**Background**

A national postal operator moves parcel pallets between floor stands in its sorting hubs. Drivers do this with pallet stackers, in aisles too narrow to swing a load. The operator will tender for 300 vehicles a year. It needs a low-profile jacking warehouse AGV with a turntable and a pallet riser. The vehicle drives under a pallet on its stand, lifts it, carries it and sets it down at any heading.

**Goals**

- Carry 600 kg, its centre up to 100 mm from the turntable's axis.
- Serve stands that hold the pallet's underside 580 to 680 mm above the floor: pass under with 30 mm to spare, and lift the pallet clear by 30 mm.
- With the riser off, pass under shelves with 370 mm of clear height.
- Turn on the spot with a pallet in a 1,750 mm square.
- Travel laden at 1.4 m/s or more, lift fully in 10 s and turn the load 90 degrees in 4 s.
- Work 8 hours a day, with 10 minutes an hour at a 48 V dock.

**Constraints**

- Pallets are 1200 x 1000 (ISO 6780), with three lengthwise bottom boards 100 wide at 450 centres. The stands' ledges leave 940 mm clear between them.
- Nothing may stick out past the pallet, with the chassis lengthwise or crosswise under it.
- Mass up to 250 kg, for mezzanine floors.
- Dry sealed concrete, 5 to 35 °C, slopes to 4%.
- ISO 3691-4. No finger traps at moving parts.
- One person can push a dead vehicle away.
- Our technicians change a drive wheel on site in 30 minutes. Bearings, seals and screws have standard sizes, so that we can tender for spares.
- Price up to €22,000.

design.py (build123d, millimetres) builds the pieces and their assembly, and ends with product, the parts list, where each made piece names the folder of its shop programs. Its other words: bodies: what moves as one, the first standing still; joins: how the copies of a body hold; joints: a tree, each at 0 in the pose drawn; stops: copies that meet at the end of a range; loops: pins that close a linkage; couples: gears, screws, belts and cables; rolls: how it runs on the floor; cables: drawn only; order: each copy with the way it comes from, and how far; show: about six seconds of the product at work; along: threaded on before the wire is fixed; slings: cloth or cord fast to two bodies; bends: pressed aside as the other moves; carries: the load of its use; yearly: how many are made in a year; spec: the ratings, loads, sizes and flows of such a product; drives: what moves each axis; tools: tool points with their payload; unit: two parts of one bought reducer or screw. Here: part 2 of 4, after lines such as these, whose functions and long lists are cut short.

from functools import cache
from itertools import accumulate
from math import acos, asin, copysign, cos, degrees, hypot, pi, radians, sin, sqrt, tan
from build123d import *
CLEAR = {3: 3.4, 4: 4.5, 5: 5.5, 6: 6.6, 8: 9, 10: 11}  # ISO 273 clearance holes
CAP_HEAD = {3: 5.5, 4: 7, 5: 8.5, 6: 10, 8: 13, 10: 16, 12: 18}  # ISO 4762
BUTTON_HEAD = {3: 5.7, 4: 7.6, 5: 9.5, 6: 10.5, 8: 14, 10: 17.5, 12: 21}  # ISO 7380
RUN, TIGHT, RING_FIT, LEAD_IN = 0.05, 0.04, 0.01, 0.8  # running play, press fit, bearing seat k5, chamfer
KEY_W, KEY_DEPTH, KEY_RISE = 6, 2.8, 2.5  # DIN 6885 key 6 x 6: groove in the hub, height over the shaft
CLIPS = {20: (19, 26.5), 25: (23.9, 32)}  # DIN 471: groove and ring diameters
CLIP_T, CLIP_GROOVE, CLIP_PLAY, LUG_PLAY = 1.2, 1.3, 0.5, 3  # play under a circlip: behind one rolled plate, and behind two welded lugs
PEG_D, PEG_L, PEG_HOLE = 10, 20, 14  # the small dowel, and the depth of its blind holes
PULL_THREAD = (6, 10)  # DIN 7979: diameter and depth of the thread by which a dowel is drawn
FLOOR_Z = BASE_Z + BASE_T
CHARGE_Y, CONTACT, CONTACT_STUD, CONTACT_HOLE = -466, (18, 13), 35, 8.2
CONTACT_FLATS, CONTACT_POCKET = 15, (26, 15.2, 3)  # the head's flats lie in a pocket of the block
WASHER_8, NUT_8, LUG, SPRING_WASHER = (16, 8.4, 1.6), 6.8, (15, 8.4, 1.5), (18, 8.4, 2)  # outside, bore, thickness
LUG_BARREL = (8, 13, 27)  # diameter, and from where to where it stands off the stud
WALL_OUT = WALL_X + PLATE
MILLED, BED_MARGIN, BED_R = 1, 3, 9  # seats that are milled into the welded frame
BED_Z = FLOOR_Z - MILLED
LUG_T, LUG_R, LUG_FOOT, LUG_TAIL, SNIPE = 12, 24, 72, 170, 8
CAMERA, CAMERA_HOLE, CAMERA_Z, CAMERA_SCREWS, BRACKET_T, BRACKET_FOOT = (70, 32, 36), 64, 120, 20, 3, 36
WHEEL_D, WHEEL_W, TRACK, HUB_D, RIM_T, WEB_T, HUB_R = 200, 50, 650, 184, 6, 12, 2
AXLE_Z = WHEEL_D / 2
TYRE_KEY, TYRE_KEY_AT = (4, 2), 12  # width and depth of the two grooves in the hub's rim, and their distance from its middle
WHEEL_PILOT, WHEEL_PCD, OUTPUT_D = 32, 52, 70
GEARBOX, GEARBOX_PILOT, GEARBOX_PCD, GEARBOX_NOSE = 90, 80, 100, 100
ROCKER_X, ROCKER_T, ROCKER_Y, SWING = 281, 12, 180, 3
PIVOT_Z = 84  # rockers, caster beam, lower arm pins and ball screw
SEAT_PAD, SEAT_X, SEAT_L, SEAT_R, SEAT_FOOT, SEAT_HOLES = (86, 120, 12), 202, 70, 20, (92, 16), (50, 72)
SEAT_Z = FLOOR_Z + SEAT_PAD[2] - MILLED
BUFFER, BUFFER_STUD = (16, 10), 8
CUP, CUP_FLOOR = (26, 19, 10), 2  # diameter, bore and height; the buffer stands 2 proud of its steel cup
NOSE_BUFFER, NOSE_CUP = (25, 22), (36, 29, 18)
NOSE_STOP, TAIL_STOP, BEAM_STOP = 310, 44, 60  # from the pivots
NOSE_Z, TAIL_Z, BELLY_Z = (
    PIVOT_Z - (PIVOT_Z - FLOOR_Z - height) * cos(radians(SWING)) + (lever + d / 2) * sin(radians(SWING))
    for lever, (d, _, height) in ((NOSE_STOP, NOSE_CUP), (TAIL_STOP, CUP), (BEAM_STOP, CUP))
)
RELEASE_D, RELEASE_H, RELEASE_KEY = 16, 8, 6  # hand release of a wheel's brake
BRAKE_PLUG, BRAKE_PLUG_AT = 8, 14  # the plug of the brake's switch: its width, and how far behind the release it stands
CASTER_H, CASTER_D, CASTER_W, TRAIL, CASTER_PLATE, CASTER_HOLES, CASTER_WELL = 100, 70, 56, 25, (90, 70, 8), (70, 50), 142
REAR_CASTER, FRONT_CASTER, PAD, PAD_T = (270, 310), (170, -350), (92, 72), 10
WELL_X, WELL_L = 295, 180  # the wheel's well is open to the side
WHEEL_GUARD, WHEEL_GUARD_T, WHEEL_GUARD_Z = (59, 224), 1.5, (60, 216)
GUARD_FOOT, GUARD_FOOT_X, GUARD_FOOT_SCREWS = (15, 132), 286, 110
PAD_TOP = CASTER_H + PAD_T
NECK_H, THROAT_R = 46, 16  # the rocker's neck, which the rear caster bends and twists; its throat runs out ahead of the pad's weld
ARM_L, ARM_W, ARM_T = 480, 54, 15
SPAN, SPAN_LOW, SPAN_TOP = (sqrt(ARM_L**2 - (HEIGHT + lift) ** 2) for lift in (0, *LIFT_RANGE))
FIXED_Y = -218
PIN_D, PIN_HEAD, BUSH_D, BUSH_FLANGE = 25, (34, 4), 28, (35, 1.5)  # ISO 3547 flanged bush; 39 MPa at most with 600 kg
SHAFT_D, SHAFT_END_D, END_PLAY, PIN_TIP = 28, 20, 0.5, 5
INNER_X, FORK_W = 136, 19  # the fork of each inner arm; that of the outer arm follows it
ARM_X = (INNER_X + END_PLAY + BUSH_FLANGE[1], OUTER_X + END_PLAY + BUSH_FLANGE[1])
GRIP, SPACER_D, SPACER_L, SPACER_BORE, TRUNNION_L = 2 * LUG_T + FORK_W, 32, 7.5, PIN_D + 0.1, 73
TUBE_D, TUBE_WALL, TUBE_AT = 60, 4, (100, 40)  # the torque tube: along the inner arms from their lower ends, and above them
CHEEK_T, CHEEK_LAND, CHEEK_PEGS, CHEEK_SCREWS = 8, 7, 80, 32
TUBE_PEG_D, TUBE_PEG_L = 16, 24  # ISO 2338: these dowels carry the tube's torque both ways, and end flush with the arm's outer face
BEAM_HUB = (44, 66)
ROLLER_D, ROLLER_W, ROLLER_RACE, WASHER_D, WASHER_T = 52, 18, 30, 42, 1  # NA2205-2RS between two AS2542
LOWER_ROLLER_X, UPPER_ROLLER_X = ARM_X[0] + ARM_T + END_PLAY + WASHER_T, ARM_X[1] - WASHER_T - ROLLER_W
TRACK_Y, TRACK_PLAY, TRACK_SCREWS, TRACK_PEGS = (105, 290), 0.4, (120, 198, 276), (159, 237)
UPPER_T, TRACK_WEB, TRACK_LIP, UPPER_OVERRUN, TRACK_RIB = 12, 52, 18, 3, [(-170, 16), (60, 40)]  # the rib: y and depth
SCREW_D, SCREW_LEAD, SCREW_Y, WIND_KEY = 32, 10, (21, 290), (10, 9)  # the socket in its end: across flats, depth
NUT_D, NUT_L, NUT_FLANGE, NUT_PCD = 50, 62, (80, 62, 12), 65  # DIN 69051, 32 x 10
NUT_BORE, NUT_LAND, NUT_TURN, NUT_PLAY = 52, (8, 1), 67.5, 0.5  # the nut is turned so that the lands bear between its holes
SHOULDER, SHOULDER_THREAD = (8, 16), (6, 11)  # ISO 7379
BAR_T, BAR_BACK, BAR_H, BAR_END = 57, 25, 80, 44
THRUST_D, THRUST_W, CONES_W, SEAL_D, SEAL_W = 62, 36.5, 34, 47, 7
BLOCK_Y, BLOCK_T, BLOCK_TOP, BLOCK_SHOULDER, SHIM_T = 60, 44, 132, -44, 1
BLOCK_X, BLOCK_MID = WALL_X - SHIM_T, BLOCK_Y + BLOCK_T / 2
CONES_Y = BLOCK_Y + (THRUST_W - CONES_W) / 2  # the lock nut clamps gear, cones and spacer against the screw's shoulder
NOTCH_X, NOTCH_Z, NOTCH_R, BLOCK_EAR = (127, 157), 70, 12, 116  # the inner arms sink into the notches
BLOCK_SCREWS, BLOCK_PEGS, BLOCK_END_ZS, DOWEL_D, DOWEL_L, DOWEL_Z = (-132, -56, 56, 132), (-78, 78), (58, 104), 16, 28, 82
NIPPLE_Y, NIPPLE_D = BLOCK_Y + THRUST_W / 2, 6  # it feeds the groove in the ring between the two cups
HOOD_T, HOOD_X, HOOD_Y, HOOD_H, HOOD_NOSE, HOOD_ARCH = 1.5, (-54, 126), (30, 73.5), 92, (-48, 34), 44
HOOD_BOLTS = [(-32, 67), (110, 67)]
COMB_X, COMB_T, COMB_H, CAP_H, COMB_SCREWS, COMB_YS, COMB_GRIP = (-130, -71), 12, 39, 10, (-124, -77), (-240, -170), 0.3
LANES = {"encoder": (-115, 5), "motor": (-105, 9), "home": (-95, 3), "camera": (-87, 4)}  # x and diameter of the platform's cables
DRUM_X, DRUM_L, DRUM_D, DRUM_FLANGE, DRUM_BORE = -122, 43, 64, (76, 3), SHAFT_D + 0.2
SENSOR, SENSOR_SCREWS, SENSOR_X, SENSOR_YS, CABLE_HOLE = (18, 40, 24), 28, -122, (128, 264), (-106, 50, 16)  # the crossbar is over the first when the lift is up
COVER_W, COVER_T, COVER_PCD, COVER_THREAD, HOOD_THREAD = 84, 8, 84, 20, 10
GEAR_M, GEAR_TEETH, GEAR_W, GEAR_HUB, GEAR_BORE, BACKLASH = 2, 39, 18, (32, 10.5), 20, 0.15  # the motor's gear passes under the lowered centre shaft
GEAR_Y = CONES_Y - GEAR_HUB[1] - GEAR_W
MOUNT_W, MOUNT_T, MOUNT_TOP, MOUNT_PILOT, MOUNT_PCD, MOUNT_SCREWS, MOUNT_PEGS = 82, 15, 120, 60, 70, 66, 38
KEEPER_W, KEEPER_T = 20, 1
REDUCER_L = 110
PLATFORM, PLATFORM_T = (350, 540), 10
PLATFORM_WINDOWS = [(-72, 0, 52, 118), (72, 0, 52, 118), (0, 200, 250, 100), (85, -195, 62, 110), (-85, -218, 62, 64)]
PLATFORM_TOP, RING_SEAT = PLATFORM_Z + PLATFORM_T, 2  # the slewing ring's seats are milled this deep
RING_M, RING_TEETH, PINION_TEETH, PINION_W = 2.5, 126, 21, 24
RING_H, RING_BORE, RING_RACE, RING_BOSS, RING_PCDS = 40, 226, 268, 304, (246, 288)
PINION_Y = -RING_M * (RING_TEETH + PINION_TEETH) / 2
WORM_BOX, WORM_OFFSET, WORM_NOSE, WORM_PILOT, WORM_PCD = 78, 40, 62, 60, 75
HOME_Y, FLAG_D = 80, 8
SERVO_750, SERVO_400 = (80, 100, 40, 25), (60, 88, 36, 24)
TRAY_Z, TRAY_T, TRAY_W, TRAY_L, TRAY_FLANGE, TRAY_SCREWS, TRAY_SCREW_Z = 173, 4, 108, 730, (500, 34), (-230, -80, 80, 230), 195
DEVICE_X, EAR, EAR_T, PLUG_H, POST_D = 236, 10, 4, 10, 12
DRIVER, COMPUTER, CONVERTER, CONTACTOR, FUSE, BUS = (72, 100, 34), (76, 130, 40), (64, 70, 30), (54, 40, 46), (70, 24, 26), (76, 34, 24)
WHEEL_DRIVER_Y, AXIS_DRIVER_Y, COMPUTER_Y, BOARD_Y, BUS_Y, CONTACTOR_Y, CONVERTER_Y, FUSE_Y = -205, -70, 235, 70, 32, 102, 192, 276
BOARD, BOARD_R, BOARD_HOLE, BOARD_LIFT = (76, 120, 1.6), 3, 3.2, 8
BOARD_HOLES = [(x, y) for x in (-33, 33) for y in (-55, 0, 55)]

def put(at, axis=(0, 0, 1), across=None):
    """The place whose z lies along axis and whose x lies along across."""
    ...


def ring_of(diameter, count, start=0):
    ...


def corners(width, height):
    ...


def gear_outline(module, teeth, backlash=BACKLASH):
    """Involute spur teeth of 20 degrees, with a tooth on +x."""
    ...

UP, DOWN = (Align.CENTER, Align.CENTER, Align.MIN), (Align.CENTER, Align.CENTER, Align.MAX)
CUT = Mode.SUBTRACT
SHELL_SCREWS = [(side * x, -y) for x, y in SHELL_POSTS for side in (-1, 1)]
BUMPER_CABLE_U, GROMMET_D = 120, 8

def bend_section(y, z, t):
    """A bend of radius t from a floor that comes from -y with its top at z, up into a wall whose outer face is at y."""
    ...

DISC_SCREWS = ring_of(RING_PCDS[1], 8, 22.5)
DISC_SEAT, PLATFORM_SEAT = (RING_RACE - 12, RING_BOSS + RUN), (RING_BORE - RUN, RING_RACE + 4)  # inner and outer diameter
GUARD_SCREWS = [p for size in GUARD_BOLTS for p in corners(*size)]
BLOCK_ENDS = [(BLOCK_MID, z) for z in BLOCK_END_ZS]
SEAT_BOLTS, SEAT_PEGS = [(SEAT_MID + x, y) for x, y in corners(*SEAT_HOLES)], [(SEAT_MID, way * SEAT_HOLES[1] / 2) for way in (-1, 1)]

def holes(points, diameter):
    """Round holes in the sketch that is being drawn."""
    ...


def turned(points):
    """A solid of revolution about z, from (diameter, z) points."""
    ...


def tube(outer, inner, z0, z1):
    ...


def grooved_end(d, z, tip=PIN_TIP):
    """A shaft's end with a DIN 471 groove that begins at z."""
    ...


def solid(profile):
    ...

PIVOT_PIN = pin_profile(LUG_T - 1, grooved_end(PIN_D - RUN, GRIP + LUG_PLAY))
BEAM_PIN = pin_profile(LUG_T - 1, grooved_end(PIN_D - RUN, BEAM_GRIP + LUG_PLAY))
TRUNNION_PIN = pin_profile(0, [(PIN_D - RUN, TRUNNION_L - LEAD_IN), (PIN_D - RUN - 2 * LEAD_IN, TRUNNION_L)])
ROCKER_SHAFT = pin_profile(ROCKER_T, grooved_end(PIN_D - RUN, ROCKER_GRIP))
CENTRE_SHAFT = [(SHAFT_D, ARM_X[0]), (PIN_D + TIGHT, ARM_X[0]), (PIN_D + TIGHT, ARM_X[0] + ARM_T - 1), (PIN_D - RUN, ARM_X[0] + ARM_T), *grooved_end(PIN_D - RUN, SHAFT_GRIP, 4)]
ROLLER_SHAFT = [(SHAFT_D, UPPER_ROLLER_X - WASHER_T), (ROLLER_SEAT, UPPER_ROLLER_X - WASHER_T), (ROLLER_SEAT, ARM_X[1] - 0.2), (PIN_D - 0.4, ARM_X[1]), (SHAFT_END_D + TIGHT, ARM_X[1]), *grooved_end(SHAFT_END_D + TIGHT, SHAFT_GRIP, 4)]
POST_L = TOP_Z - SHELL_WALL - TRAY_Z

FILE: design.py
SHELL_POST = [(POST_D - 1, 0), (POST_D, 0.5), (POST_D, POST_L - 0.5), (POST_D - 1, POST_L)]
POST_THREAD = 12
CHARGE_CONTACT = [(CONTACT[0] - 3, -CONTACT[1]), (CONTACT[0], 1.5 - CONTACT[1]), (CONTACT[0], 0), (8, 0), (8, CONTACT_STUD - 1), (6, CONTACT_STUD)]


def chamfered_bore(d, z0, z1, size=0.5):
    """A bore's points, from z1 back to z0."""
    return [(d + 2 * size, z1), (d, z1 - size), (d, z0 + size), (d + 2 * size, z0)]


def make_pivot_pin():
    return solid(PIVOT_PIN)


def make_beam_pin():
    return solid(BEAM_PIN)


def make_beam_hub():
    d, length = BEAM_HUB
    return turned([(d, 0), (d, length), *chamfered_bore(BUSH_D, 0, length)])


def make_trunnion_pin():
    return solid(TRUNNION_PIN)


def make_rocker_shaft():
    return solid(ROCKER_SHAFT)


def make_centre_shaft():
    return solid([(d, -z) for d, z in CENTRE_SHAFT[::-1]] + CENTRE_SHAFT)


def make_roller_shaft():
    return solid([(d, -z) for d, z in ROLLER_SHAFT[::-1]] + ROLLER_SHAFT)


def make_bush():
    """Steel-backed and lined with PTFE: it runs dry."""
    d, t = BUSH_FLANGE
    return turned([(PIN_D + 1, -t), (d, -t), (d, 0), (BUSH_D + TIGHT, 0), (BUSH_D + TIGHT, ARM_T - 1.2), (BUSH_D - 0.8, ARM_T), (PIN_D, ARM_T), (PIN_D, 0.5 - t)])


def cup(d, bore, height):
    """Its rim ends the swing once the buffer inside it is squeezed flush."""
    return turned([(CLEAR[6], 0), (d, 0), (d, height), (bore, height), (bore, CUP_FLOOR), (CLEAR[6], CUP_FLOOR)])


def make_stop_cup():
    return cup(*CUP)


def make_nose_cup():
    return cup(*NOSE_CUP)


def make_shaft_seal():
    """DIN 3760; its back is z = 0."""
    lip = SPACER_D - 0.1
    return turned([(lip + 2, 0), (SEAL_D + TIGHT, 0), (SEAL_D + TIGHT, SEAL_W - 1), (SEAL_D - 1, SEAL_W), (SEAL_D - 4, SEAL_W), (SEAL_D - 4, 2), (lip + 5, 2), (lip + 5, 5.5), (lip + 1, 5.5), (lip, 4.5), (lip + 2, 2)])


def make_grease_nipple():
    """DIN 71412 A"""
    with BuildPart() as nipple:
        add(solid([(NIPPLE_D, -5), (NIPPLE_D, 3), (4.5, 4), (4.5, 6), (6.5, 7.5), (6.5, 8.5), (3.5, 10)]))
        with BuildSketch():
            RegularPolygon(7 / 2, 6, major_radius=False)
        extrude(amount=3)
    return nipple.part


def make_nut_screw():
    """ISO 7379 shoulder screw; the underside of its head is z = 0."""
    (d, length), (thread, reach) = SHOULDER, SHOULDER_THREAD
    with BuildPart() as piece:
        add(solid([(thread - 0.8, -length - reach), (thread, 0.4 - length - reach), (thread, -length), (d, -length), (d, 0), (13, 0), (13, 5), (12, 5.5)]))
        with BuildSketch(Plane.XY.offset(5.5)):
            RegularPolygon(2, 6, major_radius=False)
        extrude(amount=-3, mode=CUT)
    return piece.part


def make_spacer_ring():
    return tube(SPACER_D, SPACER_BORE, 0, SPACER_L)


def make_shell_post():
    return turned([(0, POST_THREAD), (5, POST_THREAD), (5, 0), *SHELL_POST, (5, POST_L), (5, POST_L - POST_THREAD), (0, POST_L - POST_THREAD)])


def make_charge_contact():
    with BuildPart() as contact:
        add(solid(CHARGE_CONTACT))
        Box(2 * CONTACT[0], CONTACT_FLATS, 2 * CONTACT_STUD, mode=Mode.INTERSECT)
    return contact.part


def washer(d, bore, t):
    """A spring washer is drawn flat, as it lies when tight."""
    return tube(d, bore, 0, t)


def make_cable_lug():
    """Its barrel points along +y."""
    (width, bore, t), (d, start, end) = LUG, LUG_BARREL
    with BuildPart() as terminal:
        with BuildSketch():
            Circle(width / 2)
            Polygon((-width / 2, 0), (width / 2, 0), (d / 2, start + 2), (-d / 2, start + 2), align=None)
            Circle(bore / 2, mode=CUT)
        extrude(amount=t)
        with Locations(put((0, start, d / 2 - 0.5), (0, 1, 0))):
            Cylinder(d / 2, end - start, align=UP)
    return terminal.part


def circlip(d):
    groove, outer = CLIPS[d]
    with BuildPart() as clip:
        with BuildSketch():
            Circle(outer / 2)
            Circle(groove / 2, mode=CUT)
            Rectangle(outer, 2, align=(Align.MIN, Align.CENTER), mode=CUT)
            holes([((groove + outer) / 4 - 0.3, side * 3) for side in (-1, 1)], 1.7)
        extrude(amount=CLIP_T)
    return clip.part


def screw(d, length, head="cap"):
    """ISO 4762 cap, ISO 7380 button, ISO 10642 countersunk or ISO 4026 set screw, with its socket."""
    top = {
        "cap": [(CAP_HEAD[d], 0), (CAP_HEAD[d], 0.9 * d), (CAP_HEAD[d] - 0.2 * d, d)],
        "button": [(BUTTON_HEAD[d], 0), (BUTTON_HEAD[d], 0.08 * d), (0.9 * BUTTON_HEAD[d], 0.22 * d), (0.8 * d, 0.55 * d)],
        "sunk": [(d, -0.62 * d), (2.24 * d, 0)],
        "set": [(d, 0)],
    }[head]
    with BuildPart() as piece:
        add(solid([(d - 0.8, -length), (d, 0.4 - length), *([(d, 0)] if head in ("cap", "button") else []), *top]))
        with BuildSketch(Plane.XY.offset(top[-1][1])):
            RegularPolygon(d * (0.4 if head == "cap" else 0.28), 6, major_radius=False)
        extrude(amount=-0.4 * d, mode=CUT)
    return piece.part


def dowel(d, length):
    """ISO 2338"""
    return solid([(0.8 * d, 0), (d, 0.1 * d), (d, length - 0.1 * d), (0.8 * d, length)])


def make_pull_dowel():
    """DIN 7979 D; its thread opens at z = 0."""
    with BuildPart() as pin:
        add(dowel(PEG_D, PEG_L))
        Cylinder(PULL_THREAD[0] / 2, PULL_THREAD[1], align=UP, mode=CUT)
    return pin.part


def make_nut():
    """ISO 4032 M8"""
    with BuildPart() as nut:
        with BuildSketch():
            RegularPolygon(13 / 2, 6, major_radius=False)
            Circle(8 / 2, mode=CUT)
        extrude(amount=NUT_8)
    return nut.part


def bearing_rings(bore, race, outer, width, inset=0):
    """Inner and outer ring; the inner one's faces lie inset."""
    a, b = 0.3 * width, 0.7 * width
    inner = turned([(bore, inset), (race, inset), (race, a), (race + 4, a), (race + 4, b), (race, b), (race, width - inset), (bore, width - inset)])
    ring = turned([(outer, 0), (outer, width), (race + 0.1, width), (race + 0.1, b + RUN), (race + 4.1, b + RUN), (race + 4.1, a - RUN), (race + 0.1, a - RUN), (race + 0.1, 0)])
    return inner, ring


# ================================================================ Running gear
GEARBOX_BOLTS = ring_of(GEARBOX_PCD, 4, 45)
WHEEL_BOLTS = ring_of(WHEEL_PCD, 6, 30)


def make_rocker_plate():
    """Drawn in the vehicle's y and z. The tongue ahead of the gearbox lands on the front stop."""
    nose, tail, heel = ROCKER_Y - NOSE_STOP - 25, REAR_CASTER[1] + PAD[1] / 2 - 6, ROCKER_Y + TAIL_STOP + 20
    throat, neck = (heel + 4, PAD_TOP), (REAR_CASTER[1] - PAD[1] / 2, PAD_TOP + NECK_H)
    under = [(nose, NOSE_Z), (nose + 50, NOSE_Z), (-54, 52), (ROCKER_Y, TAIL_Z), (heel, TAIL_Z), throat, (tail, PAD_TOP)]
    over = [(tail, PAD_TOP + 18), neck, (110, 120), (54, 152), (-54, 152), (-54, 100), (nose, NOSE_Z + 16)]
    with BuildPart() as plate:
        with BuildSketch() as outline:
            Polygon(*under, *over, align=None)
            fillet(outline.vertices().filter_by_position(Axis.X, nose - 1, tail - 1).sort_by_distance(throat)[1:], 6)
            fillet(outline.vertices().sort_by_distance(throat)[0], THROAT_R)
            holes([(0, AXLE_Z)], GEARBOX_PILOT)
            holes([(y, AXLE_Z + z) for y, z in GEARBOX_BOLTS], CLEAR[8])
            holes([(ROCKER_Y, PIVOT_Z)], PIN_D)
            with Locations((ROCKER_Y / 2 + 10, PIVOT_Z + 3)):
                SlotOverall(70, 30, mode=CUT)
        extrude(amount=ROCKER_T)
    return plate.part


def make_caster_beam():
    """Drawn in the vehicle's x and z."""
    tip = FRONT_CASTER[0] + PAD[0] / 2 - 6
    half = [(BEAM_STOP + 20, BELLY_Z), (BEAM_STOP + 50, PAD_TOP), (tip, PAD_TOP), (tip, PAD_TOP + 14), (100, 140), (40, 126)]
    with BuildPart() as beam:
        with BuildSketch() as outline:
            Polygon(*half, *[(-x, z) for x, z in half[::-1]], align=None)
            fillet(outline.vertices().filter_by_position(Axis.X, 1 - tip, tip - 1), 10)
            holes([(0, PIVOT_Z)], BEAM_HUB[0] + 0.2)
        extrude(amount=ARM_T)
    return beam.part


def make_caster_pad():
    with BuildPart() as pad:
        with BuildSketch():
            RectangleRounded(*PAD, 10)
            holes(corners(*CASTER_HOLES), 8)
        extrude(amount=PAD_T)
    return pad.part


def seat_outline():
    drop = PIVOT_Z - SEAT_Z
    with BuildSketch() as outline:
        Circle(SEAT_R)
        Rectangle(2 * SEAT_R, drop, align=(Align.CENTER, Align.MAX))
        with Locations((0, -drop)):
            Rectangle(*SEAT_FOOT, align=(Align.CENTER, Align.MIN))
        fillet([v for v in outline.vertices() if abs(v.Y + drop - SEAT_FOOT[1]) < 0.01 and abs(v.X) < SEAT_R + 1], BED_R)
    return outline.sketch


def make_bearing_seat():
    """One housing for both bushes of a rocker, sawn from an extrusion; it is bored from its milled foot."""
    with BuildPart() as seat:
        extrude(seat_outline(), SEAT_L, (0, 0, 1))
        add(solid(chamfered_bore(BUSH_D, 0, SEAT_L)[::-1]), mode=CUT)
        for points, d in ((SEAT_BOLTS, CLEAR[8]), (SEAT_PEGS, PEG_D)):
            with Locations(*[put((y, 0, x - SEAT_X), (0, 1, 0)) for x, y in points]):
                Hole(d / 2)
    return seat.part


HUB_BORE = HUB_D - 2 * RIM_T


def tyre_bed():
    """Half of the rim's outside, from its edge inward."""
    (width, depth), at = TYRE_KEY, TYRE_KEY_AT
    return [(HUB_D, WHEEL_W / 2), (HUB_D, at + width / 2), (HUB_D - 2 * depth, at + width / 2), (HUB_D - 2 * depth, at - width / 2), (HUB_D, at - width / 2)]


def make_wheel_hub():
    """The rim is grooved, knurled and primed, so that the tyre can neither creep round nor walk off."""
    w, web = WHEEL_W / 2, WEB_T / 2
    half = [(WHEEL_PILOT, web - 0.5), (WHEEL_PILOT + 1, web), (HUB_BORE, web), (HUB_BORE, w), *tyre_bed()]
    with BuildPart() as hub:
        add(turned(half + [(d, -z) for d, z in half[::-1]]))
        fillet(hub.edges().filter_by(GeomType.CIRCLE).filter_by(lambda e: abs(e.radius - HUB_BORE / 2) < 0.01 and abs(e.arc_center.Z) < w - 1), HUB_R)
        with Locations(*WHEEL_BOLTS):
            Hole(CLEAR[8] / 2)
    return hub.part


def make_tyre():
    """Polyurethane on the hub, with 1 degree of draft from the middle."""
    shoulder = WHEEL_D - WHEEL_W * tan(radians(1))
    with BuildPart() as tyre:
        add(turned([(shoulder, -WHEEL_W / 2), (WHEEL_D, 0), (shoulder, WHEEL_W / 2), *tyre_bed(), *[(d, -z) for d, z in tyre_bed()[::-1]]]))
        fillet(tyre.edges().filter_by(GeomType.CIRCLE).filter_by(lambda e: abs(e.radius - shoulder / 2) < 0.01), 5)
    return tyre.part


def guard_wall():
    """The wheel guard's inner wall, in the vehicle's y and z: an arch over the gearbox."""
    t, (low, top) = WHEEL_GUARD_T, WHEEL_GUARD_Z
    with BuildSketch() as wall:
        with Locations((0, low)):
            Rectangle(WHEEL_GUARD[1] - 4 * t, top - 2 * t - low, align=(Align.CENTER, Align.MIN))
            Rectangle(GUARD_FOOT[1] + 4 * t, TRAY_Z + 2 * t - low, align=(Align.CENTER, Align.MIN), mode=CUT)
    return wall.sketch


def guard_flange(start, end, reach):
    with BuildSketch() as flange:
        with Locations((start, 2 * WHEEL_GUARD_T)):
            Rectangle(end - start, reach - 2 * WHEEL_GUARD_T, align=(Align.MIN, Align.MIN))
        fillet(flange.vertices().group_by(Axis.Y)[-1], 3)
    return flange.sketch


def guard_flanges():
    """Roof and ends, which stand outward: turn about z, distance of the outer face, outline."""
    (depth, length), t, (low, top) = WHEEL_GUARD, WHEEL_GUARD_T, WHEEL_GUARD_Z
    return [(0, top, guard_flange(2.5 * t - length / 2, length / 2 - 2.5 * t, depth)), (90, length / 2, guard_flange(low, top - 2.5 * t, depth)), (-90, length / 2, guard_flange(2.5 * t - top, -low, depth))]


def guard_foot():
    """It stands inward, on the tray."""
    with BuildSketch() as foot:
        add(guard_flange(-GUARD_FOOT[1] / 2, GUARD_FOOT[1] / 2, GUARD_FOOT[0] + WHEEL_GUARD_T))
        holes([(way * GUARD_FOOT_SCREWS / 2, WELL_X + WHEEL_GUARD_T - GUARD_FOOT_X) for way in (-1, 1)], CLEAR[4])
    return foot.sketch


def flanged(turn, face, wall, t):
    """A bend and the wall that rises from it, at the edge of a floor that lies on z = 0."""
    size = wall.bounding_box()
    with BuildPart() as flange:
        extrude(Rot(0, 0, turn) * Pos(size.center().X, 0, 0) * bend_section(face, t, t), size.size.X / 2, both=True)
        extrude(Rot(0, 0, turn) * (Plane.XZ.offset(-face) * wall), t, Rot(0, 0, turn).y_axis.direction * -1)
    return flange.part


def make_wheel_guard():
    """Keeps what the tyre throws off the electrics. It is open to the side, for the wheel."""
    t = WHEEL_GUARD_T
    with BuildPart() as guard:
        extrude(guard_wall(), t, (0, 0, 1))
        add([flanged(*flange, t) for flange in guard_flanges()])
        add(Pos(0, 0, t) * Rot(180, 0, 0) * flanged(0, -TRAY_Z, guard_foot(), t))
    return guard.part


def make_grommet():
    return turned([(3.4, 1.5), (12, 1.5), (12, 0), (GROMMET_D + 0.1, 0), (GROMMET_D + 0.1, -6), (GROMMET_D - 1, -7), (3.4, -7)])


def buffer(d, height):
    return solid([(6, -BUFFER_STUD), (6, 0), (d, 0), (d, height)])


KINGPIN = [(34, CASTER_H - 22), (34, CASTER_H - 18), (20, CASTER_H - 18), (20, CASTER_H - CASTER_PLATE[2])]


def make_caster_plate():
    with BuildPart() as plate:
        with BuildSketch(Plane.XY.offset(CASTER_H)):
            RectangleRounded(*CASTER_PLATE[:2], 8)
            holes(corners(*CASTER_HOLES), CLEAR[8])
        extrude(amount=-CASTER_PLATE[2])
        add(solid(KINGPIN))
    return plate.part


def make_caster_fork():
    top = CASTER_H - CASTER_PLATE[2] - RUN
    with BuildPart() as fork:
        with BuildSketch(Plane.YZ) as cheek:
            Polygon((-18, top - 12), (TRAIL - 10, CASTER_D / 2 - 12), (TRAIL + 14, CASTER_D / 2 - 12), (22, top - 12), align=None)
            fillet(cheek.vertices().group_by(Axis.Y)[0], 9)
        extrude(amount=CASTER_W / 2, both=True)
        Box(CASTER_W - 7, 100, 2 * (CASTER_D + 4), mode=CUT)
        add(solid([(58, top - 17), (68, top - 13), (68, top - 2), (64, top)]))
        add(solid([(34.1, top - 18), (34.1, KINGPIN[1][1] + RUN), (20.1, KINGPIN[1][1] + RUN), (20.1, top)]), mode=CUT)
        with BuildSketch(Plane.YZ), Locations((TRAIL, CASTER_D / 2)):
            Circle(6)
        extrude(amount=CASTER_W / 2 + 2, both=True)
    return fork.part


def make_caster_wheels():
    w = CASTER_W / 2 - 3.7
    half = [(24, 2), (CASTER_D - 4, 2), (CASTER_D, 4), (CASTER_D, w - 2.5), (CASTER_D - 4, w - 0.5), (24, w - 0.5), (24, w), (12.1, w)]
    return turned(half + [(d, -z) for d, z in half[::-1]])


# ================================================================ Gear motors
def servo_shaft(servo):
    return 19 if servo[0] == 80 else 14


def servo_section(servo):
    with BuildSketch() as section:
        Rectangle(servo[0], servo[0])
        chamfer(section.vertices(), servo[0] * 0.3)
    return section.sketch


def servo_stator(servo):
    """The flange's face is z = 0; the power and brake plug stands on +x."""
    size, length = servo[:2]
    with BuildPart() as motor:
        extrude(servo_section(servo), -length)
        with BuildSketch():
            RectangleRounded(size, size, 6)
        extrude(amount=-10)
        with Locations((0, 0, -10)), PolarLocations(size * 0.57, 4, 45):
            Cylinder(size / 16, 5, align=DOWN)
        with Locations((size / 2, 0, 20 - length)):
            Box(2 * PLUG_H, 20, 24)
        Hole(servo_shaft(servo) / 2 + RUN)
        with Locations((0, 0, -length / 2)):
            Cylinder(size * 0.27 + 0.5, length - 30 + 2 * RUN, mode=CUT)
    return motor.part


def servo_brake(servo, release=False):
    """A quarter turn of the release, with a hexagon key, holds a wheel's brake open so that a dead vehicle can be pushed.
    A switch on its armature, whose plug stands beside the release, tells the safety controller: with a brake left open, no drive gets torque."""
    with BuildPart() as brake:
        extrude(Pos(0, 0, -servo[1]) * servo_section(servo), -servo[2])
        chamfer(brake.edges().group_by(Axis.Z)[-1], 1)
        Hole(servo_shaft(servo) / 2 + 0.5, sum(servo))
        if release:
            with BuildSketch(Plane(put((servo[0] / 2, 0, -servo[1] - servo[2] / 2), (1, 0, 0)))):
                Circle(RELEASE_D / 2)
                RegularPolygon(RELEASE_KEY / 2, 6, major_radius=False, mode=CUT)
            extrude(amount=RELEASE_H)
            with Locations((servo[0] / 2, 0, -servo[1] - servo[2] / 2 - BRAKE_PLUG_AT)):
                Box(2 * PLUG_H, BRAKE_PLUG, BRAKE_PLUG)
    return brake.part


def servo_encoder(servo, safe=False):
    """A wheel's encoder has a second plug, on its end, for the safety controller."""
    with BuildPart() as encoder:
        extrude(Pos(0, 0, -sum(servo[1:3])) * servo_section(servo), -servo[3])
        chamfer(encoder.edges().group_by(Axis.Z)[0], 3)
        with Locations((servo[0] / 2, 0, -sum(servo[1:3]) - 11)):
            Box(2 * PLUG_H, 16, 16)
        if safe:
            with Locations((0, 0, -sum(servo[1:]))):
                Box(16, 16, 2 * PLUG_H)
        Hole(servo_shaft(servo) / 2 + 0.5, sum(servo[1:3]) + 13)
    return encoder.part


def servo_rotor(servo, reach):
    """The magnet drum on its shaft, which runs on to z = reach as the gearbox's input."""
    d, drum = servo_shaft(servo), servo[0] * 0.54
    return solid([(d, -sum(servo[1:3]) - 12), (d, 15 - servo[1]), (drum, 15 - servo[1]), (drum, -15), (d, -15), (d, reach)])


def grown(profile):
    """The room round a shaft that runs in its case."""
    (d0, z0), *rest = profile
    out = [(d0 + 2 * RUN, z0 - RUN)]
    for k, (d, z) in enumerate(rest):
        other = next((p[0] for p in (profile[k], *profile[k + 2:k + 3]) if p[1] == z), d)
        wider_above = (other < d) == (profile[k][1] == z)
        out.append((d + 2 * RUN, z + (0 if other == d else -RUN if wider_above else RUN)))
    return solid(out)


WHEEL_FACE = TRACK / 2 - WEB_T / 2 - ROCKER_X
WHEEL_OUTPUT = [(30, 12 - GEARBOX), (30, -24), (OUTPUT_D + 6, -24), (OUTPUT_D + 6, -8), (OUTPUT_D, -8), (OUTPUT_D, WHEEL_FACE)]
BOSS_H, THREAD_8 = 10, 16


def make_wheel_gearbox():
    """The output points along z from the face at z = 0; the motor comes from -y."""
    with BuildPart() as case:
        Box(GEARBOX, GEARBOX, GEARBOX, align=DOWN)
        chamfer(case.edges().filter_by(Axis.Z), 4)
        add(solid([(GEARBOX_PILOT - RUN, 0), (GEARBOX_PILOT - RUN, BOSS_H - 1), (GEARBOX_PILOT - 2, BOSS_H)]))
        with Locations(put((0, -GEARBOX_NOSE, -GEARBOX / 2), (0, 1, 0))):
            Cylinder(36, GEARBOX_NOSE - GEARBOX / 2, align=UP)
            Box(SERVO_750[0], SERVO_750[0], 18, align=UP)
            Cylinder(servo_shaft(SERVO_750) / 2 + 0.5, GEARBOX_NOSE, align=UP, mode=CUT)
        add(grown(WHEEL_OUTPUT), mode=CUT)
        with Locations(*GEARBOX_BOLTS):
            Cylinder(8 / 2, THREAD_8, align=DOWN, mode=CUT)
    return case.part


def make_wheel_output():
    with BuildPart() as flange:
        add(solid([*WHEEL_OUTPUT, (WHEEL_PILOT - RUN, WHEEL_FACE), (WHEEL_PILOT - RUN, WHEEL_FACE + WEB_T - 1), (WHEEL_PILOT - 2, WHEEL_FACE + WEB_T)]))
        with Locations((0, 0, WHEEL_FACE)), Locations(*WHEEL_BOLTS):
            Cylinder(8 / 2, THREAD_8, align=DOWN, mode=CUT)
    return flange.part


def keyed_output(profile, bore, start, length):
    """An output shaft with its DIN 6885 key and the groove for the gear's circlip."""
    with BuildPart() as shaft:
        add(solid([*profile, (bore - 0.02, start), *grooved_end(bore - 0.02, start + length, 3.5)]))
        with Locations((0, 0, start + length / 2)):
            Box(bore / 2 + KEY_RISE, KEY_W - 0.02, length - 4, align=(Align.MIN, Align.CENTER, Align.CENTER))
    return shaft.part


LIFT_OUTPUT = [(56, -50), (56, -24), (25, -24), (25, MOUNT_T)]
SUN_POCKET = [(20, -30), (20, LIFT_OUTPUT[0][1])]  # the sun pinion runs in the planet carrier
MOUNT_TAPS, WORM_TAPS, THREAD_6 = ring_of(MOUNT_PCD, 4, 45), ring_of(WORM_PCD, 4, 45), 12


def make_lift_gearbox():
    size = SERVO_750[0]
    with BuildPart() as case:
        Cylinder(size / 2, REDUCER_L, align=DOWN)
        add(solid([(MOUNT_PILOT - RUN, 0), (MOUNT_PILOT - RUN, 2.5), (MOUNT_PILOT - 1, 3)]))
        with BuildSketch(Plane.XY.offset(-REDUCER_L)):
            RectangleRounded(size, size, 6)
        extrude(amount=24)
        add(grown(LIFT_OUTPUT), mode=CUT)
        Hole(servo_shaft(SERVO_750) / 2 + 0.5)
        with Locations(*MOUNT_TAPS):
            Cylinder(6 / 2, THREAD_6, align=DOWN, mode=CUT)
    return case.part


WORM_OUTPUT = [(25, 8 - WORM_BOX), (25, -50), (2 * WORM_OFFSET - 16, -50), (2 * WORM_OFFSET - 16, -28), (25, -28), (25, PLATFORM_T + 5)]


def make_worm_gearbox():
    """The output points along z from the face at z = 0; the motor comes from +y."""
    size = SERVO_400[0]
    with BuildPart() as case:
        Cylinder(48, WORM_BOX, align=DOWN)
        add(solid([(WORM_PILOT - RUN, 0), (WORM_PILOT - RUN, 2.5), (WORM_PILOT - 1, 3)]))
        with Locations(put((WORM_OFFSET, WORM_NOSE, -WORM_BOX / 2), (0, -1, 0))):
            Cylinder(24, WORM_NOSE + 44, align=UP)
            Box(size, size, 14, align=UP)
            Cylinder(servo_shaft(SERVO_400) / 2 + 0.5, WORM_NOSE + 32, align=UP, mode=CUT)
        add(grown(WORM_OUTPUT), mode=CUT)
        with Locations(*WORM_TAPS):
            Cylinder(6 / 2, THREAD_6, align=DOWN, mode=CUT)
    return case.part


# ================================================================ Scissor lift
def arm(bores):
    """A bar with round ends; bores: at -x, in the middle and at +x."""
    with BuildPart() as plate:
        with BuildSketch():
            SlotCenterToCenter(ARM_L, ARM_W)
            for k, bore in zip((-1, 0, 1), bores):
                holes([(k * ARM_L / 2, 0)], bore)
        extrude(amount=ARM_T, dir=(0, 0, 1))
        chamfer(plate.edges().filter_by(GeomType.CIRCLE).group_by(Axis.Z)[0].filter_by(lambda e: e.is_closed), 0.5)
    return plate.part


INNER_BORES, OUTER_BORES = (BUSH_D, PIN_D, BUSH_D), (BUSH_D, BUSH_D, SHAFT_END_D)


ARM_PEGS, ARM_BOLTS = ([(ARM_L / 2 - TUBE_AT[0] + way * apart / 2, 0) for way in (-1, 1)] for apart in (CHEEK_PEGS, CHEEK_SCREWS))


def make_inner_arm():
    with BuildPart() as plate:
        add(arm(INNER_BORES))
        with Locations(*ARM_PEGS):
            Hole(TUBE_PEG_D / 2)
        with Locations(*[(x, y, ARM_T) for x, y in ARM_BOLTS]):
            CounterSinkHole(CLEAR[8] / 2, 2.24 * 8 / 2, counter_sink_angle=90)
    return plate.part


TUBE_L = 2 * (ARM_X[0] - CHEEK_T / 2)


def make_torque_tube():
    """Ties the inner arms together, so that an off-centre load can't twist the scissor against the ball screw."""
    return tube(TUBE_D, TUBE_D - 2 * TUBE_WALL, -TUBE_L / 2, TUBE_L / 2)


def make_tube_cheek():
    """Welded to each end of the torque tube; its holes lie on the arm's middle line, y = 0. Its flanks run from the ears to the ring without a notch."""
    ring_r, ear_r, apart = TUBE_D / 2 + CHEEK_LAND, TUBE_PEG_D / 2 + CHEEK_LAND, hypot(CHEEK_PEGS / 2, TUBE_AT[1])
    lean = acos((ring_r - ear_r) / apart) - asin(TUBE_AT[1] / apart)
    flank = [(CHEEK_PEGS / 2 + ear_r * cos(lean), ear_r * sin(lean)), (ring_r * cos(lean), TUBE_AT[1] + ring_r * sin(lean))]
    with BuildPart() as cheek:
        with BuildSketch() as outline:
            with Locations((0, TUBE_AT[1])):
                Circle(ring_r)
            Polygon(*flank, *[(-x, y) for x, y in reversed(flank)], align=None)
            SlotCenterToCenter(CHEEK_PEGS, 2 * ear_r)
            holes([(0, TUBE_AT[1])], TUBE_D + 0.2)
            holes([(way * CHEEK_PEGS / 2, 0) for way in (-1, 1)], TUBE_PEG_D)
            holes([(way * CHEEK_SCREWS / 2, 0) for way in (-1, 1)], 8)
        extrude(amount=CHEEK_T)
    return cheek.part


def make_outer_arm():
    return arm(OUTER_BORES)

ROLLER_ENDS = (FIXED_Y + SPAN_TOP, FIXED_Y + SPAN_LOW)
SLOT_W, FOOT_THREAD = ROLLER_D + TRACK_PLAY, 15


def foot_holes(screws, pegs, z):
    """The tapped and the reamed holes in the foot of a piece that is drawn with y up from the screw's axis."""
    for xs, d, depth in ((screws, 8, FOOT_THREAD), (pegs, PEG_D, PEG_HOLE)):
        for x in xs:
            add(put((x, BED_Z - PIVOT_Z, z), (0, 1, 0)) * Solid.make_cylinder(d / 2, depth), mode=CUT)


def make_lower_track():
    """Drawn in y, and z from the roller's axis. The slot's ends are the lift's hard stops; two dowels take their blow."""
    with BuildPart() as track:
        with BuildSketch() as outline:
            with Locations((TRACK_Y[0], BED_Z - PIVOT_Z)):
                Rectangle(TRACK_Y[1] - TRACK_Y[0], PIVOT_Z - BED_Z + ROLLER_D / 2 + 12, align=(Align.MIN, Align.MIN))
            fillet(outline.vertices().group_by(Axis.Y)[-1], 20)
            with Locations((sum(ROLLER_ENDS) / 2, TRACK_PLAY / 2)):
                SlotCenterToCenter(ROLLER_ENDS[1] - ROLLER_ENDS[0], SLOT_W, mode=CUT)
        extrude(amount=ARM_T)
        foot_holes(TRACK_SCREWS, TRACK_PEGS, ARM_T / 2)
    return track.part


def make_upper_track():
    """A fork, open to the rear; its lower lip keeps the platform from tipping. It runs on forward as the rib under the slewing ring."""
    top, lip, end, knee = ROLLER_D / 2 + TRACK_WEB, -ROLLER_D / 2 - TRACK_LIP, PLATFORM[1] / 2 - 6, ROLLER_ENDS[0] - 22
    with BuildPart() as track:
        with BuildSketch() as outline:
            Polygon((TRACK_RIB[0][0], top), *[(y, top - depth) for y, depth in TRACK_RIB], (knee, lip), (end, lip), (end, top), align=None)
            fillet([outline.vertices().sort_by_distance(corner)[0] for corner in ((knee, lip, 0), (TRACK_RIB[1][0], top - TRACK_RIB[1][1], 0))], 40)
            with Locations((end, -TRACK_PLAY / 2)):
                SlotCenterToCenter(2 * (end - ROLLER_ENDS[0] + UPPER_OVERRUN), SLOT_W, mode=CUT)
            with Locations((ROLLER_ENDS[0] + 20, top - TRACK_WEB / 2 + 2)):
                SlotOverall(130, 20, mode=CUT)
        extrude(amount=UPPER_T)
    return track.part


NUT_HOLES, NUT_BOLTS = ([p for k, p in enumerate(ring_of(NUT_PCD, 8, turn)) if k % 4 != 2] for turn in (0, NUT_TURN))
TRUNNION_X, SHOULDER_DEPTH = LOWER_ROLLER_X + ROLLER_W + WASHER_T, SHOULDER[1] - NUT_FLANGE[2] - NUT_PLAY
SET_X, TRUNNION_DEPTH = INNER_X - 18, TRUNNION_L - TRUNNION_X + INNER_X + 1.5


def crossbar_outline():
    quarter = [(42, BAR_H / 2), (70, BAR_END / 2), (INNER_X, BAR_END / 2)]
    half = [(x, -z) for x, z in quarter] + quarter[::-1]
    with BuildSketch() as outline:
        Polygon(*half, *[(-x, -z) for x, z in half], align=None)
        fillet(outline.vertices().filter_by_position(Axis.X, -100, 100), 16)
    return outline.sketch


def make_crossbar():
    """The nut's axis is z. The nut floats on its shoulder screws and rocks on two upright lands at z = 0, so that it takes thrust only."""
    with BuildPart() as bar:
        extrude(crossbar_outline(), BAR_T, (0, 0, -1))
        with GridLocations(INNER_X + NUT_LAND[0], 1, 2, 1):
            Box(INNER_X, BAR_H, NUT_LAND[1], align=DOWN, mode=CUT)
        Hole(NUT_BORE / 2, BAR_T)
        with Locations(*NUT_BOLTS):
            CounterBoreHole(SHOULDER_THREAD[0] / 2, (SHOULDER[0] + 0.1) / 2, SHOULDER_DEPTH, SHOULDER_DEPTH + SHOULDER_THREAD[1] + 2)
        for side in (-1, 1):
            with Locations(put((side * INNER_X, 0, -BAR_BACK), (side, 0, 0))):
                Cylinder(PIN_D / 2, TRUNNION_DEPTH, align=DOWN, mode=CUT)
            with Locations(put((side * SET_X, 0, -BAR_BACK), (0, -1, 0))):
                Cylinder(8 / 2, BAR_END, align=UP, mode=CUT)
    return bar.part


COVER_BOLTS = ring_of(COVER_PCD, 4, 45)
END_THREAD, EAR_W = 16, BLOCK_X - NOTCH_X[1]


def block_outline():
    """Ears reach up the side walls to above the screw; the high right side shuts the gears in from behind."""
    end = [(BLOCK_X - SNIPE, BED_Z), (BLOCK_X, BED_Z + SNIPE), (BLOCK_X, BLOCK_EAR), (NOTCH_X[1], BLOCK_EAR), (NOTCH_X[1], NOTCH_Z), (NOTCH_X[0], NOTCH_Z)]
    with BuildSketch() as outline:
        Polygon(*[(x, z - PIVOT_Z) for x, z in [*end, (NOTCH_X[0], BLOCK_TOP), (BLOCK_SHOULDER, BLOCK_TOP), (BLOCK_SHOULDER - 50, NOTCH_Z), *((-x, z) for x, z in end[-2::-1])]], align=None)
        fillet(outline.vertices().group_by(Axis.Y)[2], NOTCH_R)
        fillet(outline.vertices().filter_by_position(Axis.Y, BLOCK_EAR - PIVOT_Z - 1, BLOCK_TOP), 3)
    return outline.sketch


def make_thrust_block():
    """The screw's axis is z; the bearings go in from the face at z = 0. Bed and foot dowels place it. The side dowels only carry the screw's pull:
    their holes are match-reamed through wall and ear while the bare block is bolted into its frame, and block, shims and frame are numbered as a set."""
    with BuildPart() as block:
        extrude(block_outline(), BLOCK_T, (0, 0, -1))
        Hole(SEAL_D / 2, BLOCK_T)
        Hole(THRUST_D / 2, THRUST_W)
        chamfer(block.edges().filter_by(GeomType.CIRCLE).group_by(Axis.Z)[-1].filter_by(lambda e: e.is_closed), 0.5)
        with Locations((CABLE_HOLE[0], CABLE_HOLE[1] - PIVOT_Z)):
            Hole(CABLE_HOLE[2] / 2, BLOCK_T)
        with Locations(*COVER_BOLTS):
            Cylinder(8 / 2, COVER_THREAD, align=DOWN, mode=CUT)
        foot_holes(BLOCK_SCREWS, BLOCK_PEGS, -BLOCK_T / 2)
        for points, d, depth in ((HOOD_BOLTS, 4, HOOD_THREAD), ([(0, NIPPLE_Y)], NIPPLE_D, BLOCK_TOP - PIVOT_Z)):
            with Locations(*[put((x, BLOCK_TOP - PIVOT_Z, BLOCK_Y - y), (0, -1, 0)) for x, y in points]):
                Cylinder(d / 2, depth, align=UP, mode=CUT)
        for z, d, depth in ((BLOCK_END_ZS[0], 10, END_THREAD), (BLOCK_END_ZS[1], 10, EAR_W), (DOWEL_Z, DOWEL_D, EAR_W + 3)):
            with Locations(*[put((side * BLOCK_X, z - PIVOT_Z, -BLOCK_T / 2), (side, 0, 0)) for side in (-1, 1)]):
                Cylinder(d / 2, depth, align=DOWN, mode=CUT)
    return block.part


def make_block_shim():
    """Drawn in the vehicle's y and z. Its thickness is chosen to the welded frame."""
    with BuildPart() as shim:
        with BuildSketch():
            with Locations((BLOCK_MID, (FLOOR_Z + SNIPE + BLOCK_EAR) / 2)):
                RectangleRounded(BLOCK_T, BLOCK_EAR - FLOOR_Z - SNIPE, 3)
            holes([(BLOCK_MID, DOWEL_Z)], DOWEL_D + 1)
            holes(BLOCK_ENDS, CLEAR[10])
        extrude(amount=SHIM_T)
    return shim.part


def hood_top():
    """The hood is drawn on its back, so that its y is the vehicle's -y."""
    with BuildSketch() as top:
        with Locations((HOOD_X[0] + 2 * HOOD_T, -HOOD_Y[1])):
            Rectangle(HOOD_X[1] - HOOD_X[0] - 4 * HOOD_T, HOOD_Y[1] - HOOD_Y[0] - 2 * HOOD_T, align=(Align.MIN, Align.MIN))
        fillet(top.vertices().group_by(Axis.Y)[0], 5)
        holes([(x, -y) for x, y in HOOD_BOLTS], CLEAR[4])
    return top.sketch


def hood_wall(start, end, arch=0):
    with BuildSketch() as wall:
        with Locations((start, 2 * HOOD_T)):
            Rectangle(end - start, HOOD_H - 2 * HOOD_T, align=(Align.MIN, Align.MIN))
        fillet(wall.vertices().group_by(Axis.Y)[-1], 3)
        if arch:
            with Locations((0, HOOD_H)):
                SlotCenterToCenter(2 * (HOOD_H - BLOCK_TOP - HOOD_T + PIVOT_Z), arch, rotation=90, mode=CUT)
    return wall.sketch


def hood_flanges():
    """Front, right and left: turn about z, distance of the outer face, outline."""
    first, last = HOOD_Y[0] + 5, BLOCK_Y - 2
    return [(0, -HOOD_Y[0], hood_wall(*HOOD_NOSE, HOOD_ARCH)), (-90, HOOD_X[1], hood_wall(first, last)), (90, -HOOD_X[0], hood_wall(-last, -first))]


def make_gear_hood():
    """Covers the lift's spur gears."""
    with BuildPart() as hood:
        extrude(hood_top(), HOOD_T, (0, 0, 1))
        add([flanged(*flange, HOOD_T) for flange in hood_flanges()])
    return hood.part


def comb_outline(z0, z1):
    """In x and height; the grooves lie at COMB_H and are a little smaller than their cables."""
    with BuildSketch() as outline:
        with Locations((COMB_X[0], z0)):
            Rectangle(COMB_X[1] - COMB_X[0], z1 - z0, align=(Align.MIN, Align.MIN))
        for x, d in LANES.values():
            holes([(x, COMB_H)], d - COMB_GRIP)
    return outline.sketch


def comb(z0, z1):
    with BuildPart() as half:
        extrude(comb_outline(z0, z1), COMB_T, (0, 0, 1))
        with Locations(*[put((x, z0, COMB_T / 2), (0, 1, 0)) for x in COMB_SCREWS]):
            Hole(CLEAR[5] / 2)
    return half.part


def make_cable_comb():
    """With its cap, the strain relief at each end of the platform's cable loop."""
    return comb(0, COMB_H)


def make_comb_cap():
    return comb(COMB_H, COMB_H + CAP_H)


def make_cable_drum():
    """Keeps the platform's cables to their bending radius round the centre shaft."""
    d, t = DRUM_FLANGE
    with BuildPart() as drum:
        add(turned([(d, 0), (d, t), (DRUM_D, t), (DRUM_D, DRUM_L - t), (d, DRUM_L - t), (d, DRUM_L), *chamfered_bore(DRUM_BORE, 0, DRUM_L)]))
        with Locations(put((0, 0, DRUM_L / 2), (-1, 0, 0))):
            Cylinder(5 / 2, DRUM_D, align=UP, mode=CUT)
    return drum.part


def make_bearing_cover():
    """Holds the front seal, and takes the screw's whole push if the lift is run onto its lower stops."""
    with BuildPart() as cover:
        with BuildSketch():
            RectangleRounded(COVER_W, COVER_W, 10)
            Circle(SEAL_D / 2, mode=CUT)
        extrude(amount=COVER_T)
        with Locations(*[(x, y, COVER_T) for x, y in COVER_BOLTS]):
            CounterSinkHole(CLEAR[8] / 2, 2.24 * 8 / 2, counter_sink_angle=90)
    return cover.part


def make_motor_mount():
    with BuildPart() as mount:
        with BuildSketch() as outline:
            with Locations((0, BED_Z - PIVOT_Z)):
                Rectangle(MOUNT_W, MOUNT_TOP - BED_Z, align=(Align.CENTER, Align.MIN))
            fillet(outline.vertices().group_by(Axis.Y)[-1], 4)
            holes([(0, 0)], MOUNT_PILOT)
            holes(MOUNT_TAPS, CLEAR[6])
        extrude(amount=MOUNT_T)
        foot_holes(*([side * apart / 2 for side in (-1, 1)] for apart in (MOUNT_SCREWS, MOUNT_PEGS)), MOUNT_T / 2)
    return mount.part


def make_dowel_keeper():
    """Under the base plate, on the mount's two screws: it keeps the pull dowels in and dirt out of their threads."""
    with BuildPart() as keeper:
        with BuildSketch():
            SlotCenterToCenter(MOUNT_SCREWS, KEEPER_W)
            holes([(side * MOUNT_SCREWS / 2, 0) for side in (-1, 1)], CLEAR[8])
        extrude(amount=KEEPER_T)
    return keeper.part


def gear(module, teeth, width, bore, hub=None):
    with BuildPart() as wheel:
        extrude(gear_outline(module, teeth), width, (0, 0, 1))
        if hub:
            Cylinder(hub[0] / 2, width + hub[1], align=UP)
        add(solid(chamfered_bore(bore, 0, width + (hub[1] if hub else 0))[::-1]), mode=CUT)
        Box(bore / 2 + KEY_DEPTH, KEY_W, 4 * width, align=(Align.MIN, Align.CENTER, Align.CENTER), mode=CUT)
    return wheel.part


def make_lift_gear():
    return gear(GEAR_M, GEAR_TEETH, GEAR_W, GEAR_BORE, GEAR_HUB)


def make_turn_pinion():
    return gear(RING_M, PINION_TEETH, PINION_W, GEAR_BORE)


KEY_L, KEY_Y, KEY_SEAT, LOCKNUT = 25, (GEAR_Y + CONES_Y) / 2, GEAR_BORE / 2 + KEY_RISE - KEY_W, (38, 32, 10)  # ZM 20: diameter, diameter of its face, width


def make_key():
    """DIN 6885 A 6 x 6 x 25, where it lies on the ball screw."""
    with BuildPart() as key:
        with BuildSketch(Plane.YZ.offset(KEY_SEAT)), Locations((0, KEY_Y)):
            SlotOverall(KEY_L, KEY_W, rotation=90)
        extrude(amount=KEY_W)
    return key.part


def make_ball_screw():
    """Its z is the vehicle's y. With battery and drive out, a hexagon key in its rear end winds the scissor up."""
    shoulder = CONES_Y + CONES_W + SPACER_L
    with BuildPart() as spindle:
        add(solid([(GEAR_BORE - 1.6, SCREW_Y[0]), (GEAR_BORE, SCREW_Y[0] + 0.8), (GEAR_BORE, CONES_Y + 1), (PIN_D + RING_FIT, CONES_Y + 1), (PIN_D + RING_FIT, shoulder), (SCREW_D, shoulder), (SCREW_D, SCREW_Y[1] - 2), (SCREW_D - 4, SCREW_Y[1])]))
        add(make_key(), mode=CUT)
        with BuildSketch(Plane.XY.offset(SCREW_Y[1])):
            RegularPolygon(WIND_KEY[0] / 2, 6, major_radius=False)
        extrude(amount=-WIND_KEY[1], mode=CUT)
    return spindle.part


def make_ball_nut():
    d, flats, t = NUT_FLANGE
    with BuildPart() as nut:
        with BuildSketch():
            Circle(d / 2)
            Rectangle(d, flats, mode=Mode.INTERSECT)
            holes(NUT_HOLES, CLEAR[8])
        extrude(amount=t)
        add(solid([(NUT_D - 2, -NUT_L), (NUT_D - RUN, 1 - NUT_L), (NUT_D - RUN, 0)]))
        Hole(SCREW_D / 2 + RUN)
    return nut.part


def make_locknut():
    d, face, width = LOCKNUT
    with BuildPart() as nut:
        add(turned([(GEAR_BORE, 0), (d, 0), (d, width - 1), (face, width - 1), (face, width), (GEAR_BORE, width)]))
        with PolarLocations(d / 2, 4):
            Box(4, 5, 2 * width, mode=CUT)
    return nut.part


RING_BOLTS = ring_of(RING_PCDS[0], 8, 22.5)
UP_CAMERA_BOLTS = [(0, way * CAMERA_SCREWS / 2) for way in (-1, 1)]
HOME_BOLTS = [(way * SENSOR_SCREWS / 2, HOME_Y) for way in (-1, 1)]
RING_GAP, RING_SINK = 6, 9


def make_platform():
    """The slewing ring's seat, with the spigot inside it, and the worm box's pilot are milled in one set-up after welding."""
    with BuildPart() as plate:
        with BuildSketch():
            RectangleRounded(*PLATFORM, 14)
            for x, y, w, l in PLATFORM_WINDOWS:
                with Locations((x, y)):
                    RectangleRounded(w, l, 22, mode=CUT)
            holes([(0, PINION_Y)], WORM_PILOT)
            holes([(x, PINION_Y + y) for x, y in WORM_TAPS], CLEAR[6])
            holes(RING_BOLTS, 8)
            holes(UP_CAMERA_BOLTS, CLEAR[4])
            holes(HOME_BOLTS + GUARD_SCREWS, 4)
            holes([(x, COMB_YS[1]) for x in COMB_SCREWS], 5)
        extrude(amount=PLATFORM_T)
        add(tube(*PLATFORM_SEAT[::-1], PLATFORM_T - RING_SEAT, PLATFORM_T), mode=CUT)
    return plate.part


def make_slewing_inner():
    with BuildPart() as ring:
        add(bearing_rings(RING_BORE, RING_RACE, RING_RACE + 10, RING_H - RING_GAP)[0])
        with Locations(*[(x, y, RING_H - RING_GAP) for x, y in RING_BOLTS]):
            CounterBoreHole(CLEAR[8] / 2, 7.5, RING_SINK)
    return ring.part


def make_slewing_gear():
    with BuildPart() as ring:
        extrude(Pos(0, 0, RING_GAP) * gear_outline(RING_M, RING_TEETH), RING_H - 2 * RING_GAP, (0, 0, 1))
        with Locations((0, 0, RING_H)):
            Cylinder(RING_BOSS / 2, RING_GAP, align=DOWN)
        a, b, d = 0.3 * (RING_H - RING_GAP) - RUN, 0.7 * (RING_H - RING_GAP) + RUN, RING_RACE + 2 * RUN
        add(solid([(d, 0), (d, a), (d + 4, a), (d + 4, b), (d, b), (d, RING_H)]), mode=CUT)
        with Locations(*[(x, y, RING_H) for x, y in DISC_SCREWS]):
            Cylinder(8 / 2, THREAD_8, align=DOWN, mode=CUT)
    return ring.part


# ================================================================ Electrics
def ear_holes(size):
    return [(way * (size[0] / 2 - 10), way * (size[1] + EAR) / 2) for way in (-1, 1)]


# What stands on the trays: name, case, side, y of its middle.
DEVICES = [
    ("Servo driver", DRIVER, -1, WHEEL_DRIVER_Y), ("Servo driver", DRIVER, 1, WHEEL_DRIVER_Y), ("Servo driver", DRIVER, -1, AXIS_DRIVER_Y), ("Servo driver", DRIVER, 1, AXIS_DRIVER_Y),
    ("Computer", COMPUTER, -1, COMPUTER_Y), ("Bus block", BUS, 1, BUS_Y), ("Contactor", CONTACTOR, 1, CONTACTOR_Y), ("Converter", CONVERTER, 1, CONVERTER_Y), ("Fuse holder", FUSE, 1, FUSE_Y),
]
DEVICE_BOLTS = [(side * DEVICE_X + x, at + y) for _, size, side, at in DEVICES for x, y in ear_holes(size)]
BOARD_BOLTS = [(x - DEVICE_X, BOARD_Y + y) for x, y in BOARD_HOLES]
WHEEL_GUARD_BOLTS = corners(2 * GUARD_FOOT_X, GUARD_FOOT_SCREWS)
POSTS = [(end * x, end * y) for end in (1, -1) for x, y in SHELL_SCREWS]


def tray_holes(side):
    """(x, y, d) in the floor of a tray as it stands on the right; the left one is turned round."""
    return [(side * x, side * y, d) for points, d in ((DEVICE_BOLTS + WHEEL_GUARD_BOLTS, 4), (BOARD_BOLTS, 3), (POSTS, CLEAR[5])) for x, y in points if x * side > 0]


def tray_floor(side):
    with BuildSketch() as floor:
        with Locations((WALL_OUT + TRAY_W, 0)):
            RectangleRounded(TRAY_W - 4 * TRAY_T, TRAY_L, 12, align=(Align.MAX, Align.CENTER))
            Rectangle(TRAY_W - 2 * TRAY_T, TRAY_FLANGE[0], align=(Align.MAX, Align.CENTER))
        for x, y, d in tray_holes(side):
            holes([(x, y)], d)
    return floor.sketch


def tray_flange():
    """In y and z."""
    with BuildSketch() as flange:
        with Locations((0, TRAY_Z + TRAY_T)):
            Rectangle(TRAY_FLANGE[0], TRAY_FLANGE[1] - TRAY_T, align=(Align.CENTER, Align.MIN))
        fillet(flange.vertices().group_by(Axis.Y)[-1], 5)
        holes([(y, TRAY_SCREW_Z) for y in TRAY_SCREWS], CLEAR[5])
    return flange.sketch


def tray(side):
    with BuildPart() as sheet:
        extrude(Pos(0, 0, TRAY_Z) * tray_floor(side), TRAY_T, (0, 0, -1))
        extrude(Rot(0, 0, 90) * bend_section(-WALL_OUT, TRAY_Z, TRAY_T), TRAY_FLANGE[0] / 2, both=True)
        extrude(Plane.YZ.offset(WALL_OUT) * tray_flange(), TRAY_T)
    return sheet.part


def make_left_tray():
    return tray(-1)


def make_right_tray():
    return tray(1)


# Keyed plugs on top of each case: x, y, width.
DRIVER_PLUGS = {"supply": (-27, 20, 14), "motor": (27, -6, 14), "encoder": (27, -36, 12), "can in": (8, 38, 10), "can out": (-8, -38, 10), "logic": (4, 0, 14)}
COMPUTER_PLUGS = {"supply": (24, 50, 12), "can": (0, 50, 10), "floor camera": (-24, 50, 12), "deck camera": (-24, 20, 12), "front scanner": (24, 20, 12), "rear scanner": (24, -20, 12), "speaker": (0, 20, 10)}
BUS_PLUGS = {"plus": (18, 8, 12), "minus": (32, 8, 12), **{k: (x, -8, 11) for k, x in enumerate((-27, -9, 9, 27))}, "tap": (-2, 8, 10)}
CONTACTOR_PLUGS = {"in": (0, 12, 12), "out": (18, -2, 12), "coil": (-16, -10, 10), "tap": (-18, 12, 10)}
CONVERTER_PLUGS = {"in": (-16, 22, 14), "board": (16, -22, 14), "safety": (-16, -22, 14), "drivers": (0, 0, 14)}
FUSE_PLUGS = {"in": (-20, 0, 12), "out": (18, 0, 12)}
SAFETY_ROWS = {
    -26: ("right encoder", "right brake", "left brake", "left encoder"),
    0: ("right drivers", "reset", "front edge", "rear edge", "left drivers"),
    26: ("supply", "contactor", "front scanner", "rear scanner", "rear stop", "front stop"),
}
SAFETY_PLUGS = {name: (x, 20 * k - 10 * (len(names) - 1), 12) for x, names in SAFETY_ROWS.items() for k, name in enumerate(names)} | {"lift low": (-26, 50, 12)}
BOARD_PLUGS = {
    "supply": (-9, 52), "drivers": (0, -52), "front lights": (-30, -40), "rear lights": (-30, 40),
    "lift high": (30, -26), "home": (30, -12), "can": (30, 26), "computer": (30, 40),
}


def device(size, plugs):
    """A case on a base with two ears."""
    with BuildPart() as case:
        Box(*size, align=UP)
        chamfer(case.edges().group_by(Axis.Z)[-1], 1.5)
        with BuildSketch():
            RectangleRounded(size[0], size[1] + 2 * EAR, 3)
            holes(ear_holes(size), CLEAR[4])
        extrude(amount=EAR_T)
        for x, y, width in plugs.values():
            with Locations((x, y, size[2])):
                Box(width, 12, PLUG_H, align=UP)
    return case.part


def make_control_board():
    with BuildPart() as board:
        with BuildSketch():
            RectangleRounded(*BOARD[:2], BOARD_R)
            holes(BOARD_HOLES, BOARD_HOLE)
        extrude(amount=BOARD[2])
    return board.part


def make_board_spacer():
    """M3 hexagon spacer, male and female."""
    with BuildPart() as spacer:
        with BuildSketch():
            RegularPolygon(5.5 / 2, 6, major_radius=False)
        extrude(amount=BOARD_LIFT)
        Cylinder(3 / 2, TRAY_T, align=DOWN)
        with Locations((0, 0, BOARD_LIFT)):
            Hole(3 / 2, 6)
    return spacer.part


BATTERY_PLUGS = {"plus": (39, 204), "minus": (58, 204), "charge": (20, 110), "data": (20, 204)}  # y and z on the right end
